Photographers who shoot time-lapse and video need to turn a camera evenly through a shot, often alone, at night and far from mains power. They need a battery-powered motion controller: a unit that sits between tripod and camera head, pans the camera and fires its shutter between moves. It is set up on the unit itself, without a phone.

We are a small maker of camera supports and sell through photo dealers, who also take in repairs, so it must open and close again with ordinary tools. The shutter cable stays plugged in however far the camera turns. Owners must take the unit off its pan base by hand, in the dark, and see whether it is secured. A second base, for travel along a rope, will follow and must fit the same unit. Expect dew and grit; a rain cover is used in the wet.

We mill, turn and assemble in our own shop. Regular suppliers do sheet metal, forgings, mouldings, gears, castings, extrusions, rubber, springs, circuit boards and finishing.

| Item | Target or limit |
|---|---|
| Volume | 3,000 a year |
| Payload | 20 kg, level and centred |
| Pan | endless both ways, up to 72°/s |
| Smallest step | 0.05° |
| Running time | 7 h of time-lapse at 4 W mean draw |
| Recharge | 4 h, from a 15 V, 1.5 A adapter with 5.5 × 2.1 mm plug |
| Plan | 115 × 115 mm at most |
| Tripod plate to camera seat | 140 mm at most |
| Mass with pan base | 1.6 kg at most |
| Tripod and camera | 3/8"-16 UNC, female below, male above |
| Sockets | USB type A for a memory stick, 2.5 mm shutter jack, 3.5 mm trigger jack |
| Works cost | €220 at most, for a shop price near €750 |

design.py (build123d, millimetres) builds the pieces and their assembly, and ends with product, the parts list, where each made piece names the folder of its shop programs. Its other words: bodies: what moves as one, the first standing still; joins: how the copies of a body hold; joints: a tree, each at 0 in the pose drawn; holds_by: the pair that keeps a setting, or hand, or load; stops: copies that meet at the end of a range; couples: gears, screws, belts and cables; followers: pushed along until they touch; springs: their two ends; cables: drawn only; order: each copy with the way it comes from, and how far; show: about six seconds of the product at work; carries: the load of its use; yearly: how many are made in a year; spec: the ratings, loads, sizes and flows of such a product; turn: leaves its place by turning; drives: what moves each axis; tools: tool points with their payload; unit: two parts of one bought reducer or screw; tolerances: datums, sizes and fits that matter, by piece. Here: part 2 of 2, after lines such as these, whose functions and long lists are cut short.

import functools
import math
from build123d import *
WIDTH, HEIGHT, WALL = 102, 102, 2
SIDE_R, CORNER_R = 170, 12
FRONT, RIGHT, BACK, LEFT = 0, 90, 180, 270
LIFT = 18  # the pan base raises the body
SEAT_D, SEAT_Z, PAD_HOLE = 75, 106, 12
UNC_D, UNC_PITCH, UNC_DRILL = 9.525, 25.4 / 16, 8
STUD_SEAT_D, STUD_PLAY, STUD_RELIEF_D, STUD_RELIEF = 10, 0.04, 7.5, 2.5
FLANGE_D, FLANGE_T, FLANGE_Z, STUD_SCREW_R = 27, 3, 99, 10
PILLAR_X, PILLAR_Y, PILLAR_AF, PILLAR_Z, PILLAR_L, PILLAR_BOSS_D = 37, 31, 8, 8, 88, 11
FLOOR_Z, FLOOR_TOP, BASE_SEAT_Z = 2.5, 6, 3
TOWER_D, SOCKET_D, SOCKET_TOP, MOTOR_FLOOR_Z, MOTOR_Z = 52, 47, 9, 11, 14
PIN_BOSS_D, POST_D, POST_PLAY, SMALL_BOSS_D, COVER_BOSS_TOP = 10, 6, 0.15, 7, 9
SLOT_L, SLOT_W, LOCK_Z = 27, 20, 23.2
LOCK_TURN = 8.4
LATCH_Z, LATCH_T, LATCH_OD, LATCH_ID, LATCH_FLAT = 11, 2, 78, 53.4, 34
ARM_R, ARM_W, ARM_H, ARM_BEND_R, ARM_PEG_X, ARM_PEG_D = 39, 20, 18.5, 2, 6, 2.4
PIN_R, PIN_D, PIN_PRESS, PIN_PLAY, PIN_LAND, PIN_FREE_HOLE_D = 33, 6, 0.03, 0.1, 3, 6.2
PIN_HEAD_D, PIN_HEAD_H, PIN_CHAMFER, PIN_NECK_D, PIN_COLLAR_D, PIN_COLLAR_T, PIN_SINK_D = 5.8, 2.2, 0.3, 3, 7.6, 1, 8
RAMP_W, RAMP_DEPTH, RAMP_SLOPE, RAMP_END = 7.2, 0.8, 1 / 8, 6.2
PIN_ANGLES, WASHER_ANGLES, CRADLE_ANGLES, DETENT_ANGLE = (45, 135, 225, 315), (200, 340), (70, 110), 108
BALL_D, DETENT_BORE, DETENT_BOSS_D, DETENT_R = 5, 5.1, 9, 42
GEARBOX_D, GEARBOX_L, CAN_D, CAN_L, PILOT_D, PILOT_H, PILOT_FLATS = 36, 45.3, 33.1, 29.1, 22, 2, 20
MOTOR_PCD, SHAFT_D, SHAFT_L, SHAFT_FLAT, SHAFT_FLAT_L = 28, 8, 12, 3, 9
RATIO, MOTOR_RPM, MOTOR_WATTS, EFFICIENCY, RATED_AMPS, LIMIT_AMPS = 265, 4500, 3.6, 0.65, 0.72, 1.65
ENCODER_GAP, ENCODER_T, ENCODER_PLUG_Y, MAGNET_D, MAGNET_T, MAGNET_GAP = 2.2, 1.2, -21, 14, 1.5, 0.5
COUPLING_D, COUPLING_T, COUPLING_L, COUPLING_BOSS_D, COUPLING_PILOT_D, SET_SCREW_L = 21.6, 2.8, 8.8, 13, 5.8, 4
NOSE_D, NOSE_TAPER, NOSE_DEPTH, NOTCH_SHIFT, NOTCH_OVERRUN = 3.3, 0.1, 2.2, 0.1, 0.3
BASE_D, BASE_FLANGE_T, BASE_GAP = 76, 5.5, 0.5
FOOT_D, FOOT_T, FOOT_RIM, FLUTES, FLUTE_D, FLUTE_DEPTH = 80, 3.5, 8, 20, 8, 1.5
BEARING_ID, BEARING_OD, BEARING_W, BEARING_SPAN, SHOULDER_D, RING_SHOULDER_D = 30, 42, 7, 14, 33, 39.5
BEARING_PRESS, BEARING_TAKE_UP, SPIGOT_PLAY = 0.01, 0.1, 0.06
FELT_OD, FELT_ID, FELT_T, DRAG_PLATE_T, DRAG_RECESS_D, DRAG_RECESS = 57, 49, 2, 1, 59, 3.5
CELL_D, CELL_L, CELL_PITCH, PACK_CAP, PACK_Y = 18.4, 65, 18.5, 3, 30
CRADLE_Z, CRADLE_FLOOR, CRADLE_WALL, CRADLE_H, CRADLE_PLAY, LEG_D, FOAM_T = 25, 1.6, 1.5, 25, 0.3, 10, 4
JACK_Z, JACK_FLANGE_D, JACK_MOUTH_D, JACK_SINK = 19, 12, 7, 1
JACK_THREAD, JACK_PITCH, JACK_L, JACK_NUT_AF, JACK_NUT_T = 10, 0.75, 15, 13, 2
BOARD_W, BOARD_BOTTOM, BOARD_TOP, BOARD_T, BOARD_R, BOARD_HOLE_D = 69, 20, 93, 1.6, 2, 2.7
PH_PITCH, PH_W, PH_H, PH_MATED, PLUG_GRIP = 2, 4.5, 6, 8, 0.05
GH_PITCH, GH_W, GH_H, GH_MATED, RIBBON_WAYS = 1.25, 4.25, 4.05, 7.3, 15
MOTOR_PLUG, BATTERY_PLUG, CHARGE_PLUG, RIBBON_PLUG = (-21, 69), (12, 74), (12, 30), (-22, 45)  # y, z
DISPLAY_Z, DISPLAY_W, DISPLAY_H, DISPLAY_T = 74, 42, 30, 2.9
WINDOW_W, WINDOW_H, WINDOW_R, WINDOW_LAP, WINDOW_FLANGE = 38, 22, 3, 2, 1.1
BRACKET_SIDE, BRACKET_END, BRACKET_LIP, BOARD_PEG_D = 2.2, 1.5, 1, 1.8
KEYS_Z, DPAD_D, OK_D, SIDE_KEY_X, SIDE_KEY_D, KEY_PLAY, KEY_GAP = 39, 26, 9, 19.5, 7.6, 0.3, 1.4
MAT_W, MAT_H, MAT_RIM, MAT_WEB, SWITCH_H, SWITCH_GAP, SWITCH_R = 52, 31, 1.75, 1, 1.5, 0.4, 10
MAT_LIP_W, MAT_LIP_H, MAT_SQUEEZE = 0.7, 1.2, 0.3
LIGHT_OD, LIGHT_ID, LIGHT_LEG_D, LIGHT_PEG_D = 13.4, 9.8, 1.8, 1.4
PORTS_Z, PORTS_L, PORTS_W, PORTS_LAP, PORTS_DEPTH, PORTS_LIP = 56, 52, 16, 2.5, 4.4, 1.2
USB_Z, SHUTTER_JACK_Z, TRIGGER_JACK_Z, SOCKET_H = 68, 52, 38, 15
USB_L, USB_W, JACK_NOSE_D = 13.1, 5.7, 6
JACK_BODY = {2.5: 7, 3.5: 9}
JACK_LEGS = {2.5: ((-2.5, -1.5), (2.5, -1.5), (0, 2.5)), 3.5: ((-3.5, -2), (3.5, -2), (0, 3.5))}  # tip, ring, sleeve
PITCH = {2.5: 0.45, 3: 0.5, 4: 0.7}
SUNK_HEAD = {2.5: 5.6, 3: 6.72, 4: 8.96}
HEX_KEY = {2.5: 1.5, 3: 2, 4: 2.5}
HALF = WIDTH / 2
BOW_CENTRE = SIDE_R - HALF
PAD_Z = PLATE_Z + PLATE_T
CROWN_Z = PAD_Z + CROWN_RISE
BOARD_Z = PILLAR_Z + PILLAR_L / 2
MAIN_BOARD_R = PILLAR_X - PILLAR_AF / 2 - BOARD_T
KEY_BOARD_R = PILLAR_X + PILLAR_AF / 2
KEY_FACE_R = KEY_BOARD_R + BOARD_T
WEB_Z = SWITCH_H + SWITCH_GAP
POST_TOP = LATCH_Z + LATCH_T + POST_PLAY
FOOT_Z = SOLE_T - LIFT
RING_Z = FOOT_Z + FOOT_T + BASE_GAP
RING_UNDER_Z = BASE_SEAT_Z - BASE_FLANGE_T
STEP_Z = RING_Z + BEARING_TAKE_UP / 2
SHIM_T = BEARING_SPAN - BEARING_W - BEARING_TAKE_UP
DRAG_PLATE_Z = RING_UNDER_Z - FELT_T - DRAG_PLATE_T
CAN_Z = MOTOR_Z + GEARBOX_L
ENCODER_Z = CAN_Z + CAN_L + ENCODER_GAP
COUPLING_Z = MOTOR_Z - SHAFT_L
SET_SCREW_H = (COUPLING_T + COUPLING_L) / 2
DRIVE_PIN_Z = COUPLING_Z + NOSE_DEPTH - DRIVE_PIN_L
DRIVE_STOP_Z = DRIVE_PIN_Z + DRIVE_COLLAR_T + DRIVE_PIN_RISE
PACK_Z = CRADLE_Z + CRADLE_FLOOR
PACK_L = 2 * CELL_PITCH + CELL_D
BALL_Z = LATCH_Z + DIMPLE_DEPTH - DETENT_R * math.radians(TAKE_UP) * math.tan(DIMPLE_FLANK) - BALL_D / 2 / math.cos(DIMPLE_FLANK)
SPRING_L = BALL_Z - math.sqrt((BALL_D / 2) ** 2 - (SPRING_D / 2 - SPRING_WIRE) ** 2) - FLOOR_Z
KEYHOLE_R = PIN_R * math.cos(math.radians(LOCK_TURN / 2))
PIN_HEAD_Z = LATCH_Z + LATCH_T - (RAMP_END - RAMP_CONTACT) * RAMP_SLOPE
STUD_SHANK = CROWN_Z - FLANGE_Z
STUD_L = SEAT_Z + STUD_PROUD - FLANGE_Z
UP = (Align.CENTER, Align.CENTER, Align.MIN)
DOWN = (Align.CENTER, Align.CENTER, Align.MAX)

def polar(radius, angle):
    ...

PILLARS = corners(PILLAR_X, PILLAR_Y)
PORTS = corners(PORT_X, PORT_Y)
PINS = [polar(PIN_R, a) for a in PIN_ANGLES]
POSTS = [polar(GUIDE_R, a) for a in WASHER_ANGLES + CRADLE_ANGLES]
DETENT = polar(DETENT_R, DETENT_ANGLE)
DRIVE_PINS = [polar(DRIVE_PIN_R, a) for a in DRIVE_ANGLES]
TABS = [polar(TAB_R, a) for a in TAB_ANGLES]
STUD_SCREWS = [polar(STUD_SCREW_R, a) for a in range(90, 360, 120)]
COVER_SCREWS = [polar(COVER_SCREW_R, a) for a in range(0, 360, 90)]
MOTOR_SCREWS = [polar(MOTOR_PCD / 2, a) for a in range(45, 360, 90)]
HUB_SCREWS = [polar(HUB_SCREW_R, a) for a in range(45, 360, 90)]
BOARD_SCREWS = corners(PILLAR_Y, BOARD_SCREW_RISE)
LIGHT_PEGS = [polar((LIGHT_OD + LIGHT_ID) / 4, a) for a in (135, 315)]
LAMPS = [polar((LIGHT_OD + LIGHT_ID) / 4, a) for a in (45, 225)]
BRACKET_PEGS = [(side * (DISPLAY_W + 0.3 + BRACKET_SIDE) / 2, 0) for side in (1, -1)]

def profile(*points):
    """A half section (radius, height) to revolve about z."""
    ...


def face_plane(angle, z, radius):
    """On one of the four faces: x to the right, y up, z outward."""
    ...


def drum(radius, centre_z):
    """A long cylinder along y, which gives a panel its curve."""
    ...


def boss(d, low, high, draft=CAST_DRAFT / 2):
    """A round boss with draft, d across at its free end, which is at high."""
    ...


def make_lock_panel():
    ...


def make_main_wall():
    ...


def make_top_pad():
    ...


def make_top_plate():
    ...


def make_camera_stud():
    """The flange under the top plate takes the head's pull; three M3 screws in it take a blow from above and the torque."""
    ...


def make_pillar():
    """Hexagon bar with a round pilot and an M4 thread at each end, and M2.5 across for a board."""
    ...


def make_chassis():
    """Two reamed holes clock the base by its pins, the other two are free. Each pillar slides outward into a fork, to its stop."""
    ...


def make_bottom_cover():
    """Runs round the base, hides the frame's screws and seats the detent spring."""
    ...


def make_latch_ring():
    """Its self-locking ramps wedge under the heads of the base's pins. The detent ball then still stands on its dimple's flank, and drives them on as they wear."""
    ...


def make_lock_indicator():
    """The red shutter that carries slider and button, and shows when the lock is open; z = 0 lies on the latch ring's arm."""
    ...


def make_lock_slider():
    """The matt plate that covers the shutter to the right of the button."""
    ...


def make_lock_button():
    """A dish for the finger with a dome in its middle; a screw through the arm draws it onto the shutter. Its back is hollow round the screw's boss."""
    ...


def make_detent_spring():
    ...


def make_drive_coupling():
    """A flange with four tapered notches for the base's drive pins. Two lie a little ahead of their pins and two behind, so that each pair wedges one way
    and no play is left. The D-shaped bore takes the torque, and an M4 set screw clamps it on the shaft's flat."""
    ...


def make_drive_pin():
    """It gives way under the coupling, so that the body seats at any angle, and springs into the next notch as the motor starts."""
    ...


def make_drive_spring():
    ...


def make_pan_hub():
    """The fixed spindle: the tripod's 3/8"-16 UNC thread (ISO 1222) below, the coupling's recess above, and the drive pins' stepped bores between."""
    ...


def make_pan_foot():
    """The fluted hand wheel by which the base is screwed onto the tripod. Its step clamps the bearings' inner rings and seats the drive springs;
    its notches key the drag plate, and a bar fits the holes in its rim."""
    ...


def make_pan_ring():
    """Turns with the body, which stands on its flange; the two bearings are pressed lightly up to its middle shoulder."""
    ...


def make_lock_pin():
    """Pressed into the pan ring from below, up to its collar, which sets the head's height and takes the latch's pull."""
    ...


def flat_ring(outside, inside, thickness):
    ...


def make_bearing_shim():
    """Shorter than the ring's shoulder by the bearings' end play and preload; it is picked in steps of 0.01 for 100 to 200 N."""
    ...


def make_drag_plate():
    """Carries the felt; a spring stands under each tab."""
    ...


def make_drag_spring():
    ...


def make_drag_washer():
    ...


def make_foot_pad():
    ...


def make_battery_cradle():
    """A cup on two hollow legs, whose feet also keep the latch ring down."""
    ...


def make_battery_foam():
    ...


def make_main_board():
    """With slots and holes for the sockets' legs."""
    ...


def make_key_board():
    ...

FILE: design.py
def make_key_mat():
    """Four direction keys, OK, Back and Power on one web, flush with the wall; a thin lip on its rim is squeezed against the wall."""
    centre = -BOW_CENTRE - KEY_FACE_R
    with BuildPart() as keys:
        with BuildSketch(Plane.XY.offset(WEB_Z)):
            Circle(DPAD_D / 2 - KEY_PLAY)
            Circle(LIGHT_OD / 2 + KEY_PLAY, mode=Mode.SUBTRACT)
            for angle in (45, 135):
                Rectangle(DPAD_D, KEY_GAP, rotation=angle, mode=Mode.SUBTRACT)
            fillet(vertices().filter_by(lambda v: abs(v.Y) > 1), 0.8)
            Circle(OK_D / 2)
            with GridLocations(2 * SIDE_KEY_X, 0, 2, 1):
                Circle(SIDE_KEY_D / 2 - KEY_PLAY)
        extrude(amount=10)
        add(drum(SIDE_R, centre), mode=Mode.INTERSECT)
    with BuildPart() as mat:
        with BuildSketch():
            RectangleRounded(MAT_W, MAT_H, 4)
            RectangleRounded(MAT_W - 2 * MAT_RIM, MAT_H - 2 * MAT_RIM, 4 - MAT_RIM, mode=Mode.SUBTRACT)
        extrude(amount=10)
        add(drum(SIDE_R - WALL - MAT_LIP_H, centre), mode=Mode.INTERSECT)
        with BuildSketch():
            RectangleRounded(MAT_W, MAT_H, 4)
            RectangleRounded(MAT_W - 2 * MAT_LIP_W, MAT_H - 2 * MAT_LIP_W, 4 - MAT_LIP_W, mode=Mode.SUBTRACT)
        extrude(amount=10)
        add(drum(SIDE_R - WALL + MAT_SQUEEZE, centre), mode=Mode.INTERSECT)
        with BuildSketch(Plane.XY.offset(WEB_Z)):
            RectangleRounded(MAT_W - MAT_RIM, MAT_H - MAT_RIM, 3)
            with Locations(LIGHT_PEGS + LAMPS):
                Circle(LIGHT_LEG_D / 2 + 0.2, mode=Mode.SUBTRACT)
        extrude(amount=MAT_WEB)
        add(keys.part)
    return mat.part


def make_light_ring():
    """Carries the light of two red lamps round the OK key; it stands on the key board on two legs."""
    high, foot = HALF - KEY_FACE_R - 0.2, WEB_Z + MAT_WEB
    with BuildPart() as ring:
        revolve(profile((LIGHT_ID / 2 - 0.1, foot), (LIGHT_OD / 2 + 0.1, foot), (LIGHT_OD / 2, high), (LIGHT_ID / 2, high)), Axis.Z)
        with Locations(LIGHT_PEGS):
            add(boss(LIGHT_LEG_D, foot, 0, 1))
            add(boss(LIGHT_PEG_D - 0.2, 0, 0.2 - BOARD_T, 1))
    return ring.part


def make_display_bracket():
    """A frame whose two lips keep the display on the key board, clear of the window's flange."""
    with BuildPart() as bracket:
        with BuildSketch():
            RectangleRounded(DISPLAY_W + 0.3 + 2 * BRACKET_SIDE, DISPLAY_H + 0.3 + 2 * BRACKET_END, 1.5)
        extrude(amount=DISPLAY_T + BRACKET_LIP, taper=1)
        with BuildSketch():
            Rectangle(DISPLAY_W + 0.3, DISPLAY_H + 0.3)
        extrude(amount=DISPLAY_T, taper=1, mode=Mode.SUBTRACT)
        with BuildSketch(Plane.XY.offset(DISPLAY_T)):
            Rectangle(2 * DISPLAY_W, WINDOW_H + 2 * WINDOW_LAP + 1.2)
        extrude(amount=BRACKET_LIP, mode=Mode.SUBTRACT)
        with Locations(BRACKET_PEGS):
            add(boss(BOARD_PEG_D - 0.25, 0, 0.2 - BOARD_T, 1))
    return bracket.part


def make_display_window():
    """Flush with the wall, and bonded behind it by its flange; z = 0 is the wall's outside."""
    with BuildPart() as window:
        with BuildSketch():
            RectangleRounded(WINDOW_W + 2 * WINDOW_LAP, WINDOW_H + 2 * WINDOW_LAP, WINDOW_R + WINDOW_LAP)
        extrude(amount=-6)
        add(drum(SIDE_R - WALL, -SIDE_R), mode=Mode.INTERSECT)
        with BuildSketch():
            RectangleRounded(WINDOW_W - 0.2, WINDOW_H - 0.2, WINDOW_R - 0.1)
        extrude(amount=-6)
        add(drum(SIDE_R, -SIDE_R), mode=Mode.INTERSECT)
        add(drum(SIDE_R - WALL - WINDOW_FLANGE, -SIDE_R), mode=Mode.SUBTRACT)
    return window.part


def make_port_panel():
    """A tray bonded behind the wall, whose floor is flush with the three sockets' mouths; z = 0 is the wall's outside."""
    floor = MAIN_BOARD_R + BOARD_T + SOCKET_H - HALF
    with BuildPart() as panel:
        with BuildSketch(Plane.XY.offset(-PORTS_DEPTH)):
            SlotOverall(PORTS_L + 2 * PORTS_LAP, PORTS_W + 2 * PORTS_LAP, rotation=90)
        extrude(amount=PORTS_DEPTH)
        add(drum(SIDE_R - WALL, -SIDE_R), mode=Mode.INTERSECT)
        with BuildSketch(Plane.XY.offset(-PORTS_DEPTH)):
            SlotOverall(PORTS_L - 0.2, PORTS_W - 0.2, rotation=90)
        extrude(amount=PORTS_DEPTH - 0.3)
        with BuildSketch(Plane.XY.offset(floor)):
            SlotOverall(PORTS_L - 0.2 - 2 * PORTS_LIP, PORTS_W - 0.2 - 2 * PORTS_LIP, rotation=90)
        extrude(amount=-floor, taper=-1, mode=Mode.SUBTRACT)
        with BuildSketch(Plane.XY.offset(-PORTS_DEPTH)):
            with Locations((0, USB_Z - PORTS_Z)):
                RectangleRounded(USB_W + 1.2, USB_L + 1.2, 0.5)
            with Locations((0, SHUTTER_JACK_Z - PORTS_Z), (0, TRIGGER_JACK_Z - PORTS_Z)):
                Circle(JACK_NOSE_D / 2 + 0.75)
        extrude(amount=PORTS_DEPTH, mode=Mode.SUBTRACT)
    return panel.part


# Bought parts


def make_gearbox_housing():
    rim = GEARBOX_D / 2
    with BuildPart() as housing:
        Cylinder(PILOT_D / 2 - 0.025, PILOT_H, align=DOWN)
        Box(PILOT_D, PILOT_FLATS, 3 * PILOT_H, mode=Mode.INTERSECT)
        seams = [(r, z + dz) for z in (7, GEARBOX_L - 6) for r, dz in ((rim, -0.2), (rim - 0.2, 0), (rim, 0.2))]
        revolve(profile((0, 0), (rim - 0.5, 0), (rim, 0.5), *seams, (rim, GEARBOX_L), (0, GEARBOX_L)), Axis.Z)
        revolve(profile((0, -PILOT_H), (SHAFT_D / 2 + 0.02, -PILOT_H), (SHAFT_D / 2 + 0.02, 9), (14, 9), (14, GEARBOX_L - 4), (3.5, GEARBOX_L - 4), (3.5, GEARBOX_L), (0, GEARBOX_L)), Axis.Z, mode=Mode.SUBTRACT)
        with Locations(MOTOR_SCREWS):
            Cylinder(1.5, 7, align=UP, mode=Mode.SUBTRACT)
    return housing.part


def make_gearbox_output():
    shaft = SHAFT_D / 2 - 0.01
    stages = [point for k in range(4) for point in ((13.5, 9.1 + 7.6 * k), (13.5, 15.1 + 7.6 * k), (4, 15.1 + 7.6 * k), (4, 16.7 + 7.6 * k))][:-2]
    with BuildPart() as output:
        revolve(profile((0, -SHAFT_L), (shaft - 0.4, -SHAFT_L), (shaft, 0.4 - SHAFT_L), (shaft, -PILOT_H - 0.8), (5.8, -PILOT_H - 0.8), (5.8, -PILOT_H - 0.1), (shaft, -PILOT_H - 0.1),
                        (shaft, 9.1), *stages, (0, stages[-1][1])), Axis.Z)
        with Locations((SHAFT_FLAT, 0, -SHAFT_L)):
            Box(SHAFT_D, SHAFT_D, SHAFT_FLAT_L, align=(Align.MIN, Align.CENTER, Align.MIN), mode=Mode.SUBTRACT)
    return output.part


def make_motor_stator():
    rim = CAN_D / 2
    with BuildPart() as can:
        Cylinder(rim, CAN_L, align=UP)
        fillet(can.edges().sort_by(Axis.Z)[0], 2.4)
        revolve(profile((0, CAN_L), (3.5, CAN_L), (2.2, CAN_L + 2), (0, CAN_L + 2)), Axis.Z)
        revolve(profile((0, 0), (1.18, 0), (1.18, 2.5), (11.5, 2.5), (11.5, CAN_L - 3), (1.18, CAN_L - 3), (1.18, CAN_L + 2), (0, CAN_L + 2)), Axis.Z, mode=Mode.SUBTRACT)
        with Locations((11.6, 0, CAN_L), (-11.6, 0, CAN_L)):
            Box(0.5, 2.8, 5, align=UP)
    return can.part


def make_motor_rotor():
    """Sun pinion, armature, commutator and the rear shaft."""
    end = CAN_L + ENCODER_GAP + ENCODER_T + MAGNET_GAP + MAGNET_T
    with BuildPart() as rotor:
        revolve(profile((0, -7), (3, -7), (3, -1), (1.15, -1), (1.15, 2.6), (3, 2.6), (3, 4), (11, 5.5), (11, 18), (3.5, 20), (3.5, CAN_L - 3.1), (1.15, CAN_L - 3.1),
                        (1.15, end), (0, end)), Axis.Z)
    return rotor.part


def make_encoder_board():
    """On the motor's two tags, with the magnetoresistive sensor beside the magnet's rim."""
    with BuildPart() as board:
        with BuildSketch():
            Circle(CAN_D / 2)
            Rectangle(15, PH_W / 2 + 0.3 - ENCODER_PLUG_Y, align=(Align.CENTER, Align.MAX))
            Circle(3, mode=Mode.SUBTRACT)
            with GridLocations(23.2, 0, 2, 1):
                Rectangle(0.5, 2.8, mode=Mode.SUBTRACT)
        extrude(amount=ENCODER_T)
        with Locations((0, MAGNET_D / 2 + MAGNET_GAP, ENCODER_T)):
            Box(5, 4, MAGNET_GAP + MAGNET_T, align=(Align.CENTER, Align.MIN, Align.MIN))
    return board.part


def make_encoder_magnet():
    return flat_ring(MAGNET_D, 2.3, MAGNET_T)


def make_battery_pack():
    with BuildPart() as pack:
        with BuildSketch():
            with GridLocations(CELL_PITCH, 0, 3, 1):
                Circle(CELL_D / 2)
            Rectangle(2 * CELL_PITCH, CELL_D - 7)
        extrude(amount=CELL_L)
        with BuildSketch(Plane.XY.offset(CELL_L)):
            SlotOverall(PACK_L, CELL_D)
        extrude(amount=PACK_CAP)
    return pack.part


def make_charging_socket():
    """z = 0 is the back of its flange."""
    mouth, face = JACK_MOUTH_D / 2, JACK_SINK - 0.2
    with BuildPart() as socket:
        revolve(profile((mouth, face), (JACK_FLANGE_D / 2, face), (JACK_FLANGE_D / 2, 0), (JACK_THREAD / 2, 0), (JACK_THREAD / 2, -6), (4.3, -6), (4.3, 3 - JACK_L), (0, 3 - JACK_L),
                        (0, -2), (0.7, -2), (1, -2.4), (1, -10.5), (2.85, -10.5), (2.85, -1.5), (mouth, -1.5)), Axis.Z)
        with Locations((2, 0, 3 - JACK_L), (-2, 0, 3 - JACK_L)):
            Box(0.4, 2, 3, align=DOWN)
    return socket.part


def make_socket_nut():
    with BuildPart() as nut:
        with BuildSketch():
            RegularPolygon(JACK_NUT_AF / 2, 6, major_radius=False, rotation=30)
            Circle(JACK_THREAD / 2, mode=Mode.SUBTRACT)
        extrude(amount=JACK_NUT_T)
    return nut.part


def make_display():
    with BuildPart() as display:
        Box(DISPLAY_W, DISPLAY_H, DISPLAY_T, align=UP)
    return display.part


def make_usb_socket():
    with BuildPart() as socket:
        Box(USB_W, USB_L, SOCKET_H, align=UP)
        with Locations((0, 0, SOCKET_H)):
            Box(5.12, 12.5, 8.9, align=DOWN, mode=Mode.SUBTRACT)
        with Locations((-1.1, 0, SOCKET_H - 0.5)):
            Box(1.84, 11.1, 9, align=DOWN)
    return socket.part


def make_phone_jack(plug):
    with BuildPart() as jack:
        Box(JACK_BODY[plug], JACK_BODY[plug], 9.5, align=UP)
        Cylinder(JACK_NOSE_D / 2, SOCKET_H, align=UP)
        with Locations((0, 0, SOCKET_H)):
            Hole(plug / 2 + 0.05, SOCKET_H - 0.8)
        with Locations(JACK_LEGS[plug]):
            Box(0.9, 0.4, BOARD_T + 1, align=DOWN)
    return jack.part


def plug_outline(ways, pitch, width, grip=0):
    """A row along y, with a key on one side."""
    with BuildSketch() as outline:
        Rectangle(width - 1.5 + grip, (ways - 1) * pitch + 2.6 + grip)
        Rectangle(width / 2 - 0.35, 1.5, align=(Align.MIN, Align.CENTER))
    return outline.sketch


def make_header(ways, pitch, width, high):
    with BuildPart() as header:
        Box(width, (ways - 1) * pitch + 3.9, high, align=UP)
        extrude(Plane.XY.offset(1.2) * plug_outline(ways, pitch, width), high, mode=Mode.SUBTRACT)
    return header.part


def make_plug(ways, pitch, width, high, mated):
    with BuildPart() as plug:
        extrude(Plane.XY.offset(1.2) * plug_outline(ways, pitch, width, PLUG_GRIP), high - 1.2)
        with Locations((0, 0, high)):
            Box(width, (ways - 1) * pitch + 3.9, mated - high, align=UP)
    return plug.part


def make_bearing_inner():
    with BuildPart() as ring:
        add(flat_ring(33.8, BEARING_ID, BEARING_W))
        chamfer(ring.edges().filter_by(GeomType.CIRCLE).sort_by(SortBy.RADIUS)[:2], 0.3)
    return ring.part


def make_bearing_outer():
    rim, land, seal = BEARING_OD / 2, 19.25, 16.95
    with BuildPart() as ring:
        revolve(profile((seal, 0.3), (land, 0.3), (land, 0), (rim, 0), (rim, BEARING_W), (land, BEARING_W), (land, BEARING_W - 0.3), (seal, BEARING_W - 0.3)), Axis.Z)
        chamfer(ring.edges().filter_by(GeomType.CIRCLE).sort_by(SortBy.RADIUS)[-2:], 0.3)
    return ring.part


def make_ball():
    with BuildPart() as ball:
        Sphere(BALL_D / 2)
    return ball.part


def screw(d, length, head, key, key_depth):
    """A shank under a head of that outline, with a hexagon socket, or a cross recess if key is 0."""
    top = max(z for _, z in head)
    with BuildPart() as solid:
        revolve(profile((0, -length), (0.39 * d, -length), (d / 2, 0.11 * d - length), *head, (0, top)), Axis.Z)
        with BuildSketch(Plane.XY.offset(top)):
            if key:
                RegularPolygon(key / 2, 6, major_radius=False)
            else:
                Rectangle(0.9 * d, 0.22 * d)
                Rectangle(0.22 * d, 0.9 * d)
        extrude(amount=-key_depth, mode=Mode.SUBTRACT)
    return solid.part


def make_sunk_screw(d, length):
    return screw(d, length, [(d / 2, (d - SUNK_HEAD[d]) / 2), (SUNK_HEAD[d] / 2, 0)], HEX_KEY[d], 0.44 * d)


def make_board_screw():
    return screw(2.5, 6, [(1.25, 0), (2.35, 0), (2.35, 0.2), (2.1, 0.6), (1, 1.4)], HEX_KEY[2.5], 0.9)


def make_pan_screw():
    return screw(3, 6, [(1.5, 0), (2.8, 0), (2.8, 1.1), (1.6, 2.4)], 0, 1.4)


def make_washer_screw():
    return screw(3, 5.2, [(1.5, 0), (4.5, 0), (4.5, 0.8), (2.8, 0.8), (2.8, 1.9), (1.6, 3.2)], 0, 1.4)


def make_button_screw():
    return screw(2.2, 6.5, [(1.1, 0), (2.1, 0), (2.1, 1.05), (1.4, 1.8)], 0, 1)


def make_set_screw():
    return screw(4, SET_SCREW_L, [(2, 0)], 2, 1.56)


def at(x, y, z, turn=0):
    return Pos(x, y, LIFT + z) * Rot(0, 0, turn)


def below(x, y, z):
    """For what goes in from underneath."""
    return at(x, y, z) * Rot(180, 0, 0)


def on_face(angle, z, radius, x=0):
    return Pos(0, 0, LIFT) * Location(face_plane(angle, z, radius)) * Pos(x, 0, 0)


def inside(angle, z, radius, x=0):
    """On a face, pointing to the axis."""
    return on_face(angle, z, radius, x) * Rot(0, 180, 0)


def on_main_board(plug):
    return inside(LEFT, plug[1], MAIN_BOARD_R, -plug[0])


if __name__ == "__main__":
    body = at(0, 0, 0)
    lock = on_face(FRONT - LOCK_TURN / 2, LOCK_Z, ARM_R)
    encoder_socket = below(0, ENCODER_PLUG_Y, ENCODER_Z) * Rot(0, 0, 90)
    ribbon_sockets = [on_main_board(RIBBON_PLUG), inside(RIGHT, RIBBON_PLUG[1], KEY_BOARD_R, RIBBON_PLUG[0])]
    motor_sockets = [on_main_board(MOTOR_PLUG), encoder_socket]
    ph, gh = (PH_PITCH, PH_W, PH_H), (RIBBON_WAYS, GH_PITCH, GH_W, GH_H)
    pillar, pin, inner, outer = make_pillar(), make_lock_pin(), make_bearing_inner(), make_bearing_outer()
    drive_pin, drive_spring, drag_spring = make_drive_pin(), make_drive_spring(), make_drag_spring()
    m3x8, m3x10, m4x12 = (make_sunk_screw(*size) for size in ((3, 8), (3, 10), (4, 12)))
    board_screw, pan_screw, washer_screw = make_board_screw(), make_pan_screw(), make_washer_screw()
    motor_header, motor_plug, ribbon_header, ribbon_plug = make_header(6, *ph), make_plug(6, *ph, PH_MATED), make_header(*gh), make_plug(*gh, GH_MATED)
    nut_r = math.sqrt((SIDE_R - WALL) ** 2 - (JACK_NUT_AF / 2) ** 2) - BOW_CENTRE

    assembly = Compound(children=[
        at(0, 0, FOOT_Z) * make_pan_hub(),  # Pan hub-1
        at(0, 0, FOOT_Z) * make_pan_foot(),  # Pan foot-1
        at(0, 0, -LIFT) * make_foot_pad(),  # Foot pad-1
        *[below(x, y, FOOT_Z) * m3x10 for x, y in HUB_SCREWS],  # Foot screw
        *[at(x, y, DRIVE_PIN_Z) * drive_pin for x, y in DRIVE_PINS],  # Drive pin
        *[at(x, y, STEP_Z) * drive_spring for x, y in DRIVE_PINS],  # Drive spring
        *[at(x, y, FOOT_Z + FOOT_T) * drag_spring for x, y in TABS],  # Drag spring
        at(0, 0, DRAG_PLATE_Z) * make_drag_plate(),  # Drag plate-1
        at(0, 0, DRAG_PLATE_Z + DRAG_PLATE_T) * make_drag_washer(),  # Drag washer-1
        *[at(0, 0, z) * inner for z in (STEP_Z, STEP_Z + BEARING_W + SHIM_T)],  # Bearing inner ring
        *[at(0, 0, z) * outer for z in (RING_Z, RING_Z + BEARING_SPAN)],  # Bearing outer ring
        at(0, 0, STEP_Z + BEARING_W) * make_bearing_shim(),  # Bearing shim-1
        at(0, 0, RING_Z) * make_pan_ring(),  # Pan ring-1
        *[at(x, y, RING_UNDER_Z) * pin for x, y in PINS],  # Lock pin
        body * make_chassis(),  # Chassis-1
        at(0, 0, MOTOR_Z) * make_gearbox_housing(),  # Gearbox housing-1
        at(0, 0, MOTOR_Z) * make_gearbox_output(),  # Gearbox output-1
        at(0, 0, CAN_Z) * make_motor_stator(),  # Motor stator-1
        at(0, 0, CAN_Z) * make_motor_rotor(),  # Motor rotor-1
        at(0, 0, ENCODER_Z) * make_encoder_board(),  # Encoder board-1
        at(0, 0, ENCODER_Z + ENCODER_T + MAGNET_GAP) * make_encoder_magnet(),  # Encoder magnet-1
        *[below(x, y, MOTOR_FLOOR_Z) * m3x8 for x, y in MOTOR_SCREWS],  # Motor screw
        at(0, 0, COUPLING_Z) * make_drive_coupling(),  # Drive coupling-1
        on_face(RIGHT, COUPLING_Z + SET_SCREW_H, SHAFT_FLAT + SET_SCREW_L) * make_set_screw(),  # Set screw-1
        at(*DETENT, FLOOR_Z) * make_detent_spring(),  # Detent spring-1
        at(*DETENT, BALL_Z) * make_ball(),  # Detent ball-1
        at(0, 0, LATCH_Z, -LOCK_TURN / 2) * make_latch_ring(),  # Latch ring-1
        lock * make_lock_indicator(),  # Lock indicator-1
        lock * make_lock_slider(),  # Lock slider-1
        lock * make_lock_button(),  # Lock button-1
        inside(FRONT - LOCK_TURN / 2, LOCK_Z, ARM_R - LATCH_T) * make_button_screw(),  # Button screw-1
        *[at(x, y, POST_TOP) * washer_screw for x, y in POSTS[:2]],  # Latch screw
        body * make_main_wall(),  # Main wall-1
        body * make_lock_panel(),  # Lock panel-1
        *[below(x, y, FLOOR_Z) * m3x10 for x, y in PORTS],  # Wall screw
        on_face(BACK, JACK_Z, HALF - JACK_SINK) * make_charging_socket(),  # Charging socket-1
        inside(BACK, JACK_Z, nut_r) * make_socket_nut(),  # Socket nut-1
        on_face(RIGHT, DISPLAY_Z, HALF) * make_display_window(),  # Display window-1
        on_face(LEFT, PORTS_Z, HALF) * make_port_panel(),  # Port panel-1
        *[at(x, y, PILLAR_Z, 90) * pillar for x, y in PILLARS],  # Pillar
        *[below(x, y, FLOOR_Z) * m4x12 for x, y in PILLARS],  # Chassis screw
        on_face(LEFT, BOARD_Z, MAIN_BOARD_R) * make_main_board(),  # Main board-1
        *[inside(LEFT, BOARD_Z + y, MAIN_BOARD_R, x) * board_screw for x, y in BOARD_SCREWS],  # Main board screw
        on_face(LEFT, USB_Z, MAIN_BOARD_R + BOARD_T) * make_usb_socket(),  # USB socket-1
        on_face(LEFT, SHUTTER_JACK_Z, MAIN_BOARD_R + BOARD_T) * make_phone_jack(2.5),  # Shutter jack-1
        on_face(LEFT, TRIGGER_JACK_Z, MAIN_BOARD_R + BOARD_T) * make_phone_jack(3.5),  # Trigger jack-1
        *[place * motor_header for place in motor_sockets],  # Motor header
        *[place * motor_plug for place in motor_sockets],  # Motor plug
        on_main_board(BATTERY_PLUG) * make_header(3, *ph),  # Battery header-1
        on_main_board(BATTERY_PLUG) * make_plug(3, *ph, PH_MATED),  # Battery plug-1
        on_main_board(CHARGE_PLUG) * make_header(2, *ph),  # Charge header-1
        on_main_board(CHARGE_PLUG) * make_plug(2, *ph, PH_MATED),  # Charge plug-1
        *[place * ribbon_header for place in ribbon_sockets],  # Ribbon header
        *[place * ribbon_plug for place in ribbon_sockets],  # Ribbon plug
        on_face(RIGHT, BOARD_Z, KEY_BOARD_R) * make_key_board(),  # Key board-1
        *[on_face(RIGHT, BOARD_Z + y, KEY_FACE_R, x) * board_screw for x, y in BOARD_SCREWS],  # Key board screw
        on_face(RIGHT, DISPLAY_Z, KEY_FACE_R) * make_display(),  # Display-1
        on_face(RIGHT, DISPLAY_Z, KEY_FACE_R) * make_display_bracket(),  # Display bracket-1
        on_face(RIGHT, KEYS_Z, KEY_FACE_R) * make_key_mat(),  # Key mat-1
        on_face(RIGHT, KEYS_Z, KEY_FACE_R) * make_light_ring(),  # Light ring-1
        at(0, PACK_Y, CRADLE_Z) * make_battery_cradle(),  # Battery cradle-1
        *[at(x, y, POST_TOP + CRADLE_FLOOR) * pan_screw for x, y in POSTS[2:]],  # Cradle screw
        at(0, PACK_Y, PACK_Z) * make_battery_pack(),  # Battery pack-1
        at(0, PACK_Y, PACK_Z + CELL_L + PACK_CAP) * make_battery_foam(),  # Battery foam-1
        body * make_top_plate(),  # Top plate-1
        at(0, 0, FLANGE_Z) * make_camera_stud(),  # Camera stud-1
        *[at(x, y, CROWN_Z) * m3x8 for x, y in STUD_SCREWS],  # Stud screw
        *[at(x, y, PAD_Z) * m4x12 for x, y in PILLARS],  # Top screw
        body * make_top_pad(),  # Top pad-1
        body * make_bottom_cover(),  # Bottom cover-1
        *[below(x, y, 0) * m3x8 for x, y in COVER_SCREWS],  # Cover screw
    ])


def copies(name, count=1, first=1):
    return [f"{name}-{n}" for n in range(first, first + count)]


def made(name, material, finish, **words):
    return {name: {"folder": name.lower().replace(" ", "_"), "material": material, "finish": finish, **words}}


def height_held(face, band, *datums):
    """The face through that point lies within plus or minus band of its place over the first datum."""
    return {"datums": list(datums), "features": [{"at": face, "place": band}]}


def spot(x, y, z):
    return [x, y, LIFT + z]


def row(ways, pitch):
    return [(k - (ways - 1) / 2) * pitch for k in range(ways)]


def wire(d, colour, *points):
    return {"d": d, "finish": f"{colour} plastic", "through": [["body", spot(*point), list(way)] for point, way in points]}


GEARMOTOR = "DC motor 12 V 3.6 W with 36 mm planetary gearbox 265:1 and two-channel magnetic feedback of 128 lines"
BEARING = "ball bearing 6806-2RS C3, 30 x 42 x 7, static rating 3.6 kN"
GEARMOTOR_COPIES = ["Gearbox housing-1", "Gearbox output-1", "Motor stator-1", "Motor rotor-1", "Encoder board-1", "Encoder magnet-1"]
# The locked pan ring counts with the body, and the gearbox's shaft and coupling with the fixed hub that holds them still; unlocked,
# ring and hub stay on the tripod and the coupling lifts off with the body. The second, rope-driven base for linear moves is left out
FIXED = ["Pan hub-1", "Pan foot-1", "Foot pad-1", *copies("Foot screw", 4), *copies("Drive spring", 4), *copies("Drag spring", 3), *copies("Bearing inner ring", 2), "Bearing shim-1",
         "Gearbox output-1", "Drive coupling-1", "Set screw-1"]
TURNING = [*copies("Bearing outer ring", 2), "Pan ring-1", *copies("Lock pin", 4), "Chassis-1", "Gearbox housing-1", "Motor stator-1", "Encoder board-1", *copies("Motor screw", 4),
           "Detent spring-1", *copies("Latch screw", 2), "Main wall-1", "Lock panel-1", *copies("Wall screw", 4), "Charging socket-1", "Socket nut-1", "Display window-1", "Port panel-1",
           *copies("Pillar", 4), *copies("Chassis screw", 4), "Main board-1", *copies("Main board screw", 4), "USB socket-1", "Shutter jack-1", "Trigger jack-1",
           *copies("Motor header", 2), *copies("Motor plug", 2), "Battery header-1", "Battery plug-1", "Charge header-1", "Charge plug-1", *copies("Ribbon header", 2), *copies("Ribbon plug", 2),
           "Key board-1", *copies("Key board screw", 4), "Display-1", "Display bracket-1", "Key mat-1", "Light ring-1", "Battery cradle-1", *copies("Cradle screw", 2), "Battery pack-1",
           "Battery foam-1", "Top plate-1", "Camera stud-1", *copies("Stud screw", 3), *copies("Top screw", 4), "Top pad-1", "Bottom cover-1", *copies("Cover screw", 4)]
PLUG_X = PH_MATED - MAIN_BOARD_R
PLUS_X, MINUS_X, PLUS_Y, MINUS_Y, PLUS_Z, MINUS_Z = [1, 0, 0], [-1, 0, 0], [0, 1, 0], [0, -1, 0], [0, 0, 1], [0, 0, -1]
LOCK_OUT = [*polar(1, -90 - LOCK_TURN / 2), 0]
WALL_BLACK = "#303032 anodised aluminium"
PAN_TORQUE = round(MOTOR_WATTS / (MOTOR_RPM * math.pi / 30) * RATIO * EFFICIENCY, 1)
PAYLOAD = 20

product = {
    "name": "Motion controller",
    "yearly": 3000,
    "pieces": {
        **made("Main wall", "aluminium 6063-T6", WALL_BLACK),
        **made("Lock panel", "aluminium 6063-T6", WALL_BLACK),
        **made("Top pad", "rubber EPDM", "#3a3a3c rubber"),
        **made("Top plate", "aluminium A380", "aluminium"),

        **made("Camera stud", "stainless steel 303", "stainless steel",
               threads=[{"male": True, "d": UNC_D, "pitch": UNC_PITCH, "from": [0, 0, STUD_L], "to": [0, 0, STUD_SHANK + STUD_RELIEF - 0.5]}]),
        **made("Pillar", "aluminium 6061-T6", "aluminium"),
        **made("Chassis", "aluminium A380", "aluminium"),
        **made("Bottom cover", "PC-ABS", "black plastic"),
        **made("Latch ring", "stainless steel 304", "stainless steel"),
        **made("Lock indicator", "ABS", "#c0281e plastic"),
        **made("Lock slider", "ABS", "#2c2d31 plastic"),
        **made("Lock button", "PC-ABS", "#08080a plastic"),
        **made("Detent spring", "stainless steel 304", "stainless steel"),
        **made("Drive coupling", "steel C45", "nickel"),
        **made("Pan hub", "stainless steel 303", "stainless steel"),
        **made("Pan foot", "aluminium 6061-T6", "black anodised aluminium"),
        **made("Pan ring", "aluminium 6061-T6", "black anodised aluminium"),
        **made("Lock pin", "stainless steel 420", "stainless steel"),
        **made("Drive pin", "stainless steel 420", "stainless steel"),
        **made("Drive spring", "stainless steel 304", "stainless steel"),
        **made("Bearing shim", "stainless steel 304", "stainless steel"),
        **made("Drag washer", "felt", "grey felt"),
        **made("Drag plate", "stainless steel 304", "stainless steel"),
        **made("Drag spring", "stainless steel 304", "stainless steel"),
        **made("Foot pad", "rubber EPDM", "black rubber"),
        **made("Battery cradle", "PC-ABS V0", "dark grey plastic"),
        **made("Battery foam", "foam", "dark grey foam"),
        **made("Main board", "FR4", "green plastic"),
        **made("Key board", "FR4", "green plastic"),
        **made("Key mat", "silicone", "#2a2a2c rubber"),
        **made("Light ring", "PC", "#d8342a plastic"),
        **made("Display bracket", "ABS", "black plastic"),
        **made("Display window", "PC", "clear"),
        **made("Port panel", "ABS", "black plastic"),
        "Gearbox housing": {"bought": GEARMOTOR, "material": "steel", "finish": "zinc steel", "grams": 115,
                            "threads": [{"male": False, "d": 3, "pitch": PITCH[3], "from": [x, y, 0], "to": [x, y, 7]} for x, y in MOTOR_SCREWS]},
        "Gearbox output": {"bought": GEARMOTOR, "material": "steel", "finish": "steel", "grams": 85},
        "Motor stator": {"bought": GEARMOTOR, "material": "steel", "finish": "zinc steel", "grams": 52},
        "Motor rotor": {"bought": GEARMOTOR, "material": "steel", "finish": "copper", "grams": 28},
        "Encoder board": {"bought": GEARMOTOR, "material": "FR4", "finish": "green plastic", "grams": 3},
        "Encoder magnet": {"bought": GEARMOTOR, "material": "ferrite", "finish": "black plastic", "grams": 2},
        "Battery pack": {"bought": "lithium-ion pack 3S1P 18650, 11.1 V 3400 mAh, with protection board and thermistor", "finish": "#2a62b8 plastic", "grams": 150},
        "Charging socket": {"bought": "DC panel socket 5.5 x 2.1, 15 V 2 A", "finish": "black plastic", "grams": 3,
                            "threads": [{"male": True, "d": JACK_THREAD, "pitch": JACK_PITCH, "from": [0, 0, 0], "to": [0, 0, -6]}]},
        "Socket nut": {"bought": "panel nut M10 x 0.75", "material": "brass", "finish": "nickel", "grams": 1,
                       "threads": [{"male": False, "d": JACK_THREAD, "pitch": JACK_PITCH, "from": [0, 0, 0], "to": [0, 0, JACK_NUT_T]}]},
        "Display": {"bought": "graphic LCD module 128 x 64 with backlight, SPI, 3.3 V 0.1 W", "finish": "#27343c plastic", "grams": 8},
        "USB socket": {"bought": "USB type A socket, upright", "finish": "nickel", "grams": 2},
        "Shutter jack": {"bought": "stereo jack socket 2.5 mm, upright, three legs, unswitched", "finish": "black plastic", "grams": 1.5},
        "Trigger jack": {"bought": "stereo jack socket 3.5 mm, upright, three legs, unswitched", "finish": "black plastic", "grams": 1.5},
        **{f"{name} {part}": {"bought": f"JST {series} {part}, {ways}-way, {amps} A", "finish": "#eeeadf plastic", "grams": 0.5}
           for name, series, ways, amps in (("Motor", "PH", 6, 2), ("Battery", "PH", 3, 2), ("Charge", "PH", 2, 2), ("Ribbon", "GH", RIBBON_WAYS, 1)) for part in ("header", "plug")},
        "Bearing inner ring": {"bought": BEARING, "material": "steel", "finish": "steel", "grams": 10},
        "Bearing outer ring": {"bought": BEARING, "material": "steel", "finish": "steel", "grams": 16},
        "Detent ball": {"bought": "BALL 5"},
        "Foot screw": {"bought": "ISO10642 M3x10", "finish": "zinc steel"},
        "Stud screw": {"bought": "ISO10642 M3x8", "finish": "zinc steel"},
        "Motor screw": {"bought": "ISO10642 M3x8", "finish": "zinc steel"},
        "Cover screw": {"bought": "ISO10642 M3x8", "finish": "zinc steel"},
        "Wall screw": {"bought": "ISO10642 M3x10"},
        "Chassis screw": {"bought": "ISO10642 M4x12"},
        "Top screw": {"bought": "ISO10642 M4x12"},
        "Main board screw": {"bought": "ISO7380 M2.5x6"},
        "Key board screw": {"bought": "ISO7380 M2.5x6"},
        "Cradle screw": {"bought": "ISO7045 M3x6"},
        "Latch screw": {"bought": "pan head screw M3x6 with captive 9 mm washer", "material": "steel", "finish": "zinc steel", "grams": 1,
                        "threads": [{"male": True, "d": 3, "pitch": PITCH[3], "from": [0, 0, 0], "to": [0, 0, -5.2]}]},
        "Button screw": {"bought": "TAPPING 2.2x6.5"},
        "Set screw": {"bought": "ISO4026 M4x4", "finish": "zinc steel"},
    },
    "bodies": {
        "base": FIXED,
        "body": TURNING,
        "rotor": ["Motor rotor-1", "Encoder magnet-1"],
        "latch": ["Latch ring-1", "Lock indicator-1", "Lock slider-1", "Lock button-1", "Button screw-1"],
        "ball": ["Detent ball-1"],
        "drag": ["Drag plate-1", "Drag washer-1"],
        **{f"pin {n}": [f"Drive pin-{n}"] for n in range(1, 5)},
    },
    "joins": [
        ["Foot pad-1", "Pan foot-1", "glue"],
        ["Drag washer-1", "Drag plate-1", "glue"],
        *[[part, "Pan ring-1", "press"] for part in copies("Bearing outer ring", 2) + copies("Lock pin", 4)],
        ["Lock slider-1", "Lock indicator-1", "glue"],
        ["Display window-1", "Main wall-1", "glue"],
        ["Port panel-1", "Main wall-1", "glue"],
        *[[part, "Main board-1", "solder"] for part in ("USB socket-1", "Shutter jack-1", "Trigger jack-1", "Motor header-1", "Battery header-1", "Charge header-1", "Ribbon header-1")],
        ["Motor header-2", "Encoder board-1", "solder"],
        ["Ribbon header-2", "Key board-1", "solder"],
        ["Display-1", "Key board-1", "solder"],
        *[[f"{name} plug-{n}", f"{name} header-{n}", "press"] for name, n in (("Motor", 1), ("Motor", 2), ("Battery", 1), ("Charge", 1), ("Ribbon", 1), ("Ribbon", 2))],
        ["Display bracket-1", "Key board-1", "glue"],
        ["Light ring-1", "Key board-1", "glue"],
        ["Battery foam-1", "Battery pack-1", "glue"],
        ["Top pad-1", "Top plate-1", "glue"],  # a peelable film, since the pad comes off to reach the lid's screws
    ],
    "joints": [
        {"name": "pan", "type": "hinge", "on": "base", "moves": "body", "at": spot(0, 0, 0), "axis": PLUS_Z},
        {"name": "motor", "type": "hinge", "on": "body", "moves": "rotor", "at": spot(0, 0, CAN_Z + CAN_L / 2), "axis": PLUS_Z},
        {"name": "lock", "type": "hinge", "on": "body", "moves": "latch", "at": spot(0, 0, LATCH_Z + LATCH_T / 2), "axis": PLUS_Z, "range": [0, LOCK_TURN],
         "holds_by": ["Detent ball-1", "Latch ring-1"]},
        {"name": "detent", "type": "slide", "on": "body", "moves": "ball", "at": spot(*DETENT, BALL_Z), "axis": PLUS_Z, "range": [-0.5, 0.9]},
        {"name": "drag", "type": "slide", "on": "base", "moves": "drag", "at": spot(0, 0, DRAG_PLATE_Z), "axis": PLUS_Z, "range": [-1, 0]},
        *[{"name": f"pin {n}", "type": "slide", "on": "base", "moves": f"pin {n}", "at": spot(x, y, DRIVE_STOP_Z), "axis": PLUS_Z, "range": [-NOSE_DEPTH, 0]}
          for n, (x, y) in enumerate(DRIVE_PINS, 1)],
    ],
    "stops": [{"joint": "lock", "at": 0, "between": ["Latch ring-1", "Lock pin-1"]}, {"joint": "lock", "at": LOCK_TURN, "between": ["Latch ring-1", "Chassis-1"]}],
    "couples": [{"follows": "motor", "drive": "pan", "ratio": -RATIO, "between": ["Motor rotor-1", "Gearbox output-1"], "unit": True}],
    "followers": [
        {"joint": "detent", "between": ["Detent ball-1", "Latch ring-1"], "toward": 1},
        {"joint": "drag", "between": ["Drag washer-1", "Pan ring-1"], "toward": 1},
        *[{"joint": f"pin {n}", "between": [f"Drive pin-{n}", "Drive coupling-1"], "toward": 1} for n in range(1, 5)],
    ],
    "springs": [
        {"copy": "Detent spring-1", "from": ["body", spot(*DETENT, FLOOR_Z)], "to": ["ball", spot(*DETENT, FLOOR_Z + SPRING_L)]},
        *[{"copy": f"Drag spring-{n}", "from": ["base", spot(x, y, FOOT_Z + FOOT_T)], "to": ["drag", spot(x, y, DRAG_PLATE_Z)]} for n, (x, y) in enumerate(TABS, 1)],
        *[{"copy": f"Drive spring-{n}", "from": ["base", spot(x, y, STEP_Z)], "to": [f"pin {n}", spot(x, y, DRIVE_PIN_Z)]} for n, (x, y) in enumerate(DRIVE_PINS, 1)],
    ],
    "drives": [{"joint": "pan", "by": ["Motor stator-1", "Motor rotor-1"], "rated": PAN_TORQUE, "peak": round(PAN_TORQUE * LIMIT_AMPS / RATED_AMPS, 1), "speed": 72, "brake": False}],
    "tools": [{"on": "Camera stud-1", "at": spot(0, 0, SEAT_Z), "payload_kg": PAYLOAD}],
    "carries": [{"on": ["Top pad-1"], "newtons": round(PAYLOAD * 9.81)}],
    # Supply rails
    #   15 V 1.5 A      mains adapter, charging socket, charge lead, main board J1, 2 A fuse, blocking diode; it feeds only the charger, which takes 1.2 A at most
    #   11.1 V 2 A      VBAT: battery pack, battery lead (plus, minus, thermistor), main board BT1, 2 A fuse, and the charger's 12.6 V 1.2 A. The pack gives the motor's
    #                   peaks and takes back what the motor returns; a 15 V suppressor stands in for it when its protection is open
    #   5 V 0.6 A       step-down converter on VBAT, switched by the controller: encoder, USB socket
    #   3.3 V 0.2 A     step-down converter on VBAT, always on: controller and clock, display, lamps; the power key wakes them or puts them to sleep
    # Loads and sensors
    #   motor           0.72 A rated, held to 1.65 A by the DRV8870 bridge, which also brakes it by shorting its leads; motor lead, J2 pins 1 and 6
    #   encoder         two channels on a timer input of the controller, 512 counts a motor turn, 0.0027 degrees of pan each; motor lead, J2 pins 2 to 5
    #   keys, display   ribbon, J3; any key stops the bridge, and there is no other stop button
    #   camera          two optocouplers on the shutter jack; the trigger jack goes to an input
    "cables": [
        *[wire(1.2, colour, ((offset, ENCODER_PLUG_Y, ENCODER_Z - PH_MATED), MINUS_Z), ((PLUG_X, MOTOR_PLUG[0], MOTOR_PLUG[1] - offset), MINUS_X))
          for offset, colour in zip(row(6, PH_PITCH), ("red", "blue", "yellow", "green", "black", "white"))],
        *[wire(1.3, colour, ((offset - 16.5, PACK_Y - CELL_D / 2, PACK_Z + CELL_L + PACK_CAP / 2), MINUS_Y), ((offset - 16.5, BATTERY_PLUG[0], BATTERY_PLUG[1] + 9), MINUS_Z),
               ((PLUG_X, BATTERY_PLUG[0], BATTERY_PLUG[1] - offset), MINUS_X))
          for offset, colour in zip(row(3, PH_PITCH), ("red", "black", "yellow"))],
        *[wire(1.3, colour, ((-2 * offset, HALF - JACK_SINK - JACK_L, JACK_Z), MINUS_Y), ((-9, 20.8, JACK_Z + 1 + offset), (-1, -0.45, 0.3)),
               ((PLUG_X, CHARGE_PLUG[0], CHARGE_PLUG[1] + offset), MINUS_X))
          for offset, colour in zip(row(2, PH_PITCH), ("black", "red"))],
        *[wire(0.9, "red" if offset == row(RIBBON_WAYS, GH_PITCH)[-1] else "grey", ((GH_MATED - MAIN_BOARD_R, RIBBON_PLUG[0], RIBBON_PLUG[1] + offset), PLUS_X),
               ((5, RIBBON_PLUG[0] - 10, RIBBON_PLUG[1] + offset), PLUS_X), ((KEY_BOARD_R - GH_MATED, RIBBON_PLUG[0], RIBBON_PLUG[1] + offset), PLUS_X))
          for offset in row(RIBBON_WAYS, GH_PITCH)],
    ],
    # Foot, motor, latch and stud screws and the set screw take threadlocker. Latch ring, detent and drive pins are greased, and the grease holds the springs in their bores.
    "order": [
        {"put": ["Pan ring-1"]},
        {"put": copies("Lock pin", 4), "from": MINUS_Z, "travel": 20},
        {"put": ["Bearing inner ring-1", "Bearing outer ring-1"], "from": MINUS_Z, "travel": 10},
        {"put": ["Bearing shim-1"], "from": PLUS_Z, "travel": 24},
        {"put": ["Bearing inner ring-2", "Bearing outer ring-2"], "from": PLUS_Z, "travel": 16},
        {"put": ["Pan hub-1"], "from": PLUS_Z, "travel": 35},
        {"group": "drive", "steps": [
            {"put": GEARMOTOR_COPIES},
            {"put": ["Motor header-2"], "from": MINUS_Y, "travel": 10},  # it comes soldered to the encoder
            {"put": ["Drive coupling-1"], "from": MINUS_Z, "travel": 12},
            {"put": ["Set screw-1"], "from": PLUS_X, "travel": 16},
            {"put": ["Chassis-1"], "from": MINUS_Z, "travel": 20},
            {"put": copies("Motor screw", 4), "from": MINUS_Z, "travel": 20},
        ]},
        {"put": ["@drive"], "from": PLUS_Z, "travel": 20},
        {"group": "latch", "steps": [
            {"put": ["Latch ring-1"]},
            {"put": ["Lock indicator-1"], "from": LOCK_OUT, "travel": 10},
            {"put": ["Lock slider-1"], "from": LOCK_OUT, "travel": 10},
            {"put": ["Lock button-1"], "from": LOCK_OUT, "travel": 15},
            {"put": ["Button screw-1"], "from": [-v for v in LOCK_OUT], "travel": 10},
        ]},
        {"put": ["@latch"], "turn": {"at": spot(0, 0, LATCH_Z), "axis": PLUS_Z, "angle": LOCK_TURN}, "from": PLUS_Z, "travel": 90},
        {"put": copies("Latch screw", 2), "from": PLUS_Z, "travel": 10},
        {"group": "wall", "steps": [
            {"put": ["Main wall-1"]},
            {"put": ["Charging socket-1"], "from": PLUS_Y, "travel": 20},
            {"put": ["Socket nut-1"], "from": MINUS_Y, "travel": 20},
            {"put": ["Display window-1"], "from": MINUS_X, "travel": 10},
            {"put": ["Port panel-1"], "from": PLUS_X, "travel": 10},
        ]},
        {"put": ["@wall"], "from": PLUS_Z, "travel": 100},
        {"put": copies("Wall screw", 2), "from": MINUS_Z, "travel": 32},
        {"group": "main board", "steps": [
            {"put": ["Main board-1"]},
            {"put": ["USB socket-1", "Shutter jack-1", "Trigger jack-1"], "from": MINUS_X, "travel": 10},
            {"put": ["Motor header-1", "Battery header-1", "Charge header-1", "Ribbon header-1"], "from": PLUS_X, "travel": 10},
            {"put": ["Pillar-2", "Pillar-3"], "from": MINUS_X, "travel": 20},
            {"put": copies("Main board screw", 4), "from": PLUS_X, "travel": 10},
        ]},
        {"put": ["@main board"], "path": [[1.9, 0, 0], [0, 0, 100]]},
        {"put": ["Chassis screw-2", "Chassis screw-3"], "from": MINUS_Z, "travel": 34},
        {"group": "controls", "steps": [
            {"put": ["Key board-1"]},
            {"put": ["Ribbon header-2"], "from": MINUS_X, "travel": 10},
            {"put": ["Display-1"], "from": PLUS_X, "travel": 10},
            {"put": ["Display bracket-1", "Key mat-1"], "from": PLUS_X, "travel": 10},
            {"put": ["Light ring-1"], "from": PLUS_X, "travel": 12},
            {"put": ["Pillar-1", "Pillar-4"], "from": MINUS_X, "travel": 10},
            {"put": copies("Key board screw", 4), "from": PLUS_X, "travel": 15},
        ]},
        {"put": ["@controls"], "path": [[-3.8, 0, 0], [0, 0, 100]]},
        {"put": ["Chassis screw-1", "Chassis screw-4"], "from": MINUS_Z, "travel": 34},
        {"put": ["Charge plug-1"], "path": [[6, 0, 0], [0, 14, 0], [0, 0, 80]]},
        {"put": ["Ribbon plug-1"], "path": [[10, 0, 0], [0, -8, 0], [0, 0, 70]]},
        {"put": ["Motor plug-1"], "path": [[8, 0, 0], [0, -35, 0]]},
        {"put": ["Motor plug-2"], "path": [[0, 0, -8], [0, -35, 0]]},
        {"put": ["Ribbon plug-2"], "path": [[-8, 0, 0], [0, 0, 70]]},
        {"put": ["Battery cradle-1"], "from": PLUS_Z, "travel": 95},
        {"put": copies("Cradle screw", 2), "from": PLUS_Z, "travel": 95},
        {"put": ["Battery pack-1"], "from": PLUS_Z, "travel": 80},
        {"put": ["Battery plug-1"], "path": [[6, 0, 0], [0, 0, 45]]},
        {"put": ["Battery foam-1"], "from": PLUS_Z, "travel": 10},
        {"put": ["Lock panel-1"], "from": MINUS_Y, "travel": 20},
        {"put": copies("Wall screw", 2, 3), "from": MINUS_Z, "travel": 32},
        {"group": "top", "steps": [
            {"put": ["Top plate-1"]},
            {"put": ["Camera stud-1"], "from": MINUS_Z, "travel": 25},
            {"put": copies("Stud screw", 3), "from": PLUS_Z, "travel": 22},
        ]},
        {"put": ["@top"], "from": PLUS_Z, "travel": 12},
        {"put": copies("Top screw", 4), "from": PLUS_Z, "travel": 20},
        {"put": ["Top pad-1"], "from": PLUS_Z, "travel": 20},
        {"put": ["Detent ball-1"], "from": MINUS_Z, "travel": 32},
        {"put": ["Detent spring-1"], "from": MINUS_Z, "travel": 28},
        {"put": ["Bottom cover-1"], "from": MINUS_Z, "travel": 24},
        {"put": copies("Cover screw", 4), "from": MINUS_Z, "travel": 30},
        {"put": copies("Drive pin", 4), "from": MINUS_Z, "travel": 24},
        {"put": copies("Drive spring", 4), "from": MINUS_Z, "travel": 14},
        {"group": "drag", "steps": [{"put": ["Drag plate-1"]}, {"put": ["Drag washer-1"], "from": PLUS_Z, "travel": 5}]},
        {"put": ["@drag"], "from": MINUS_Z, "travel": 16},
        {"group": "foot", "steps": [{"put": ["Pan foot-1"]}, {"put": copies("Drag spring", 3), "from": PLUS_Z, "travel": 12}]},
        {"put": ["@foot"], "from": MINUS_Z, "travel": 16},
        {"put": copies("Foot screw", 4), "from": MINUS_Z, "travel": 12},
        {"put": ["Foot pad-1"], "from": MINUS_Z, "travel": 5},
    ],
    "show": [
        {"move": {"lock": LOCK_TURN}, "seconds": 0.5},
        {"move": {"lock": 0}, "seconds": 0.5},
        *[step for angle in (12, 24, 36) for step in ({"move": {"pan": angle}, "seconds": 0.3}, {"move": {"pan": angle}, "seconds": 0.2})],
        {"move": {"pan": 360}, "seconds": 4.5, "steady": True},
    ],
    "tolerances": {
        "Chassis": height_held([*polar(PIN_R + PIN_BOSS_D / 2 - 1, PIN_ANGLES[0]), LATCH_Z], 0.05,
                               [PIN_R, 0, BASE_SEAT_Z], [SOCKET_D / 2, 0, BASE_SEAT_Z + 1], [PINS[0][0] + PIN_D / 2, PINS[0][1], LATCH_Z - 1]),
        "Pan ring": height_held([*polar(PIN_R + PIN_COLLAR_D / 2, PIN_ANGLES[0]), RING_UNDER_Z - RING_Z + PIN_COLLAR_T], 0.04,
                                [PIN_R, 0, BASE_SEAT_Z - RING_Z], [(BEARING_OD - BEARING_PRESS) / 2, 0, BEARING_W / 2], [PINS[0][0] + PIN_D / 2, PINS[0][1], BASE_SEAT_Z - RING_Z - 1]),
        "Lock pin": height_held([(PIN_NECK_D + PIN_HEAD_D) / 4, 0, PIN_HEAD_Z - RING_UNDER_Z], 0.04,
                                [(PIN_D + PIN_COLLAR_D) / 4, 0, PIN_COLLAR_T], [(PIN_D + PIN_PRESS) / 2, 0, BASE_FLANGE_T / 2]),
        "Latch ring": height_held([*polar(KEYHOLE_R + RAMP_W / 2 - 0.3, PIN_ANGLES[0]), LATCH_T - RAMP_END * RAMP_SLOPE], 0.05,
                                  [PIN_R, 0, 0], *([x, LATCH_T / 2 - ARM_R, LOCK_Z - LATCH_Z] for x in (-ARM_PEG_X, ARM_PEG_X))),
    },
    "spec": {
        "size": [WIDTH, WIDTH, None],
        "grams": 1400,
        "volts": 11.1,
        "watts": 4,
        "run_hours": 7,
        "mates": [["Camera stud-1", "3/8-16"], ["Pan hub-1", "3/8-16"]],
        "loads": [{"on": "Top pad-1", "newtons": round(PAYLOAD * 9.81), "way": MINUS_Z, "at": spot(0, 0, SEAT_Z)}],
    },
}
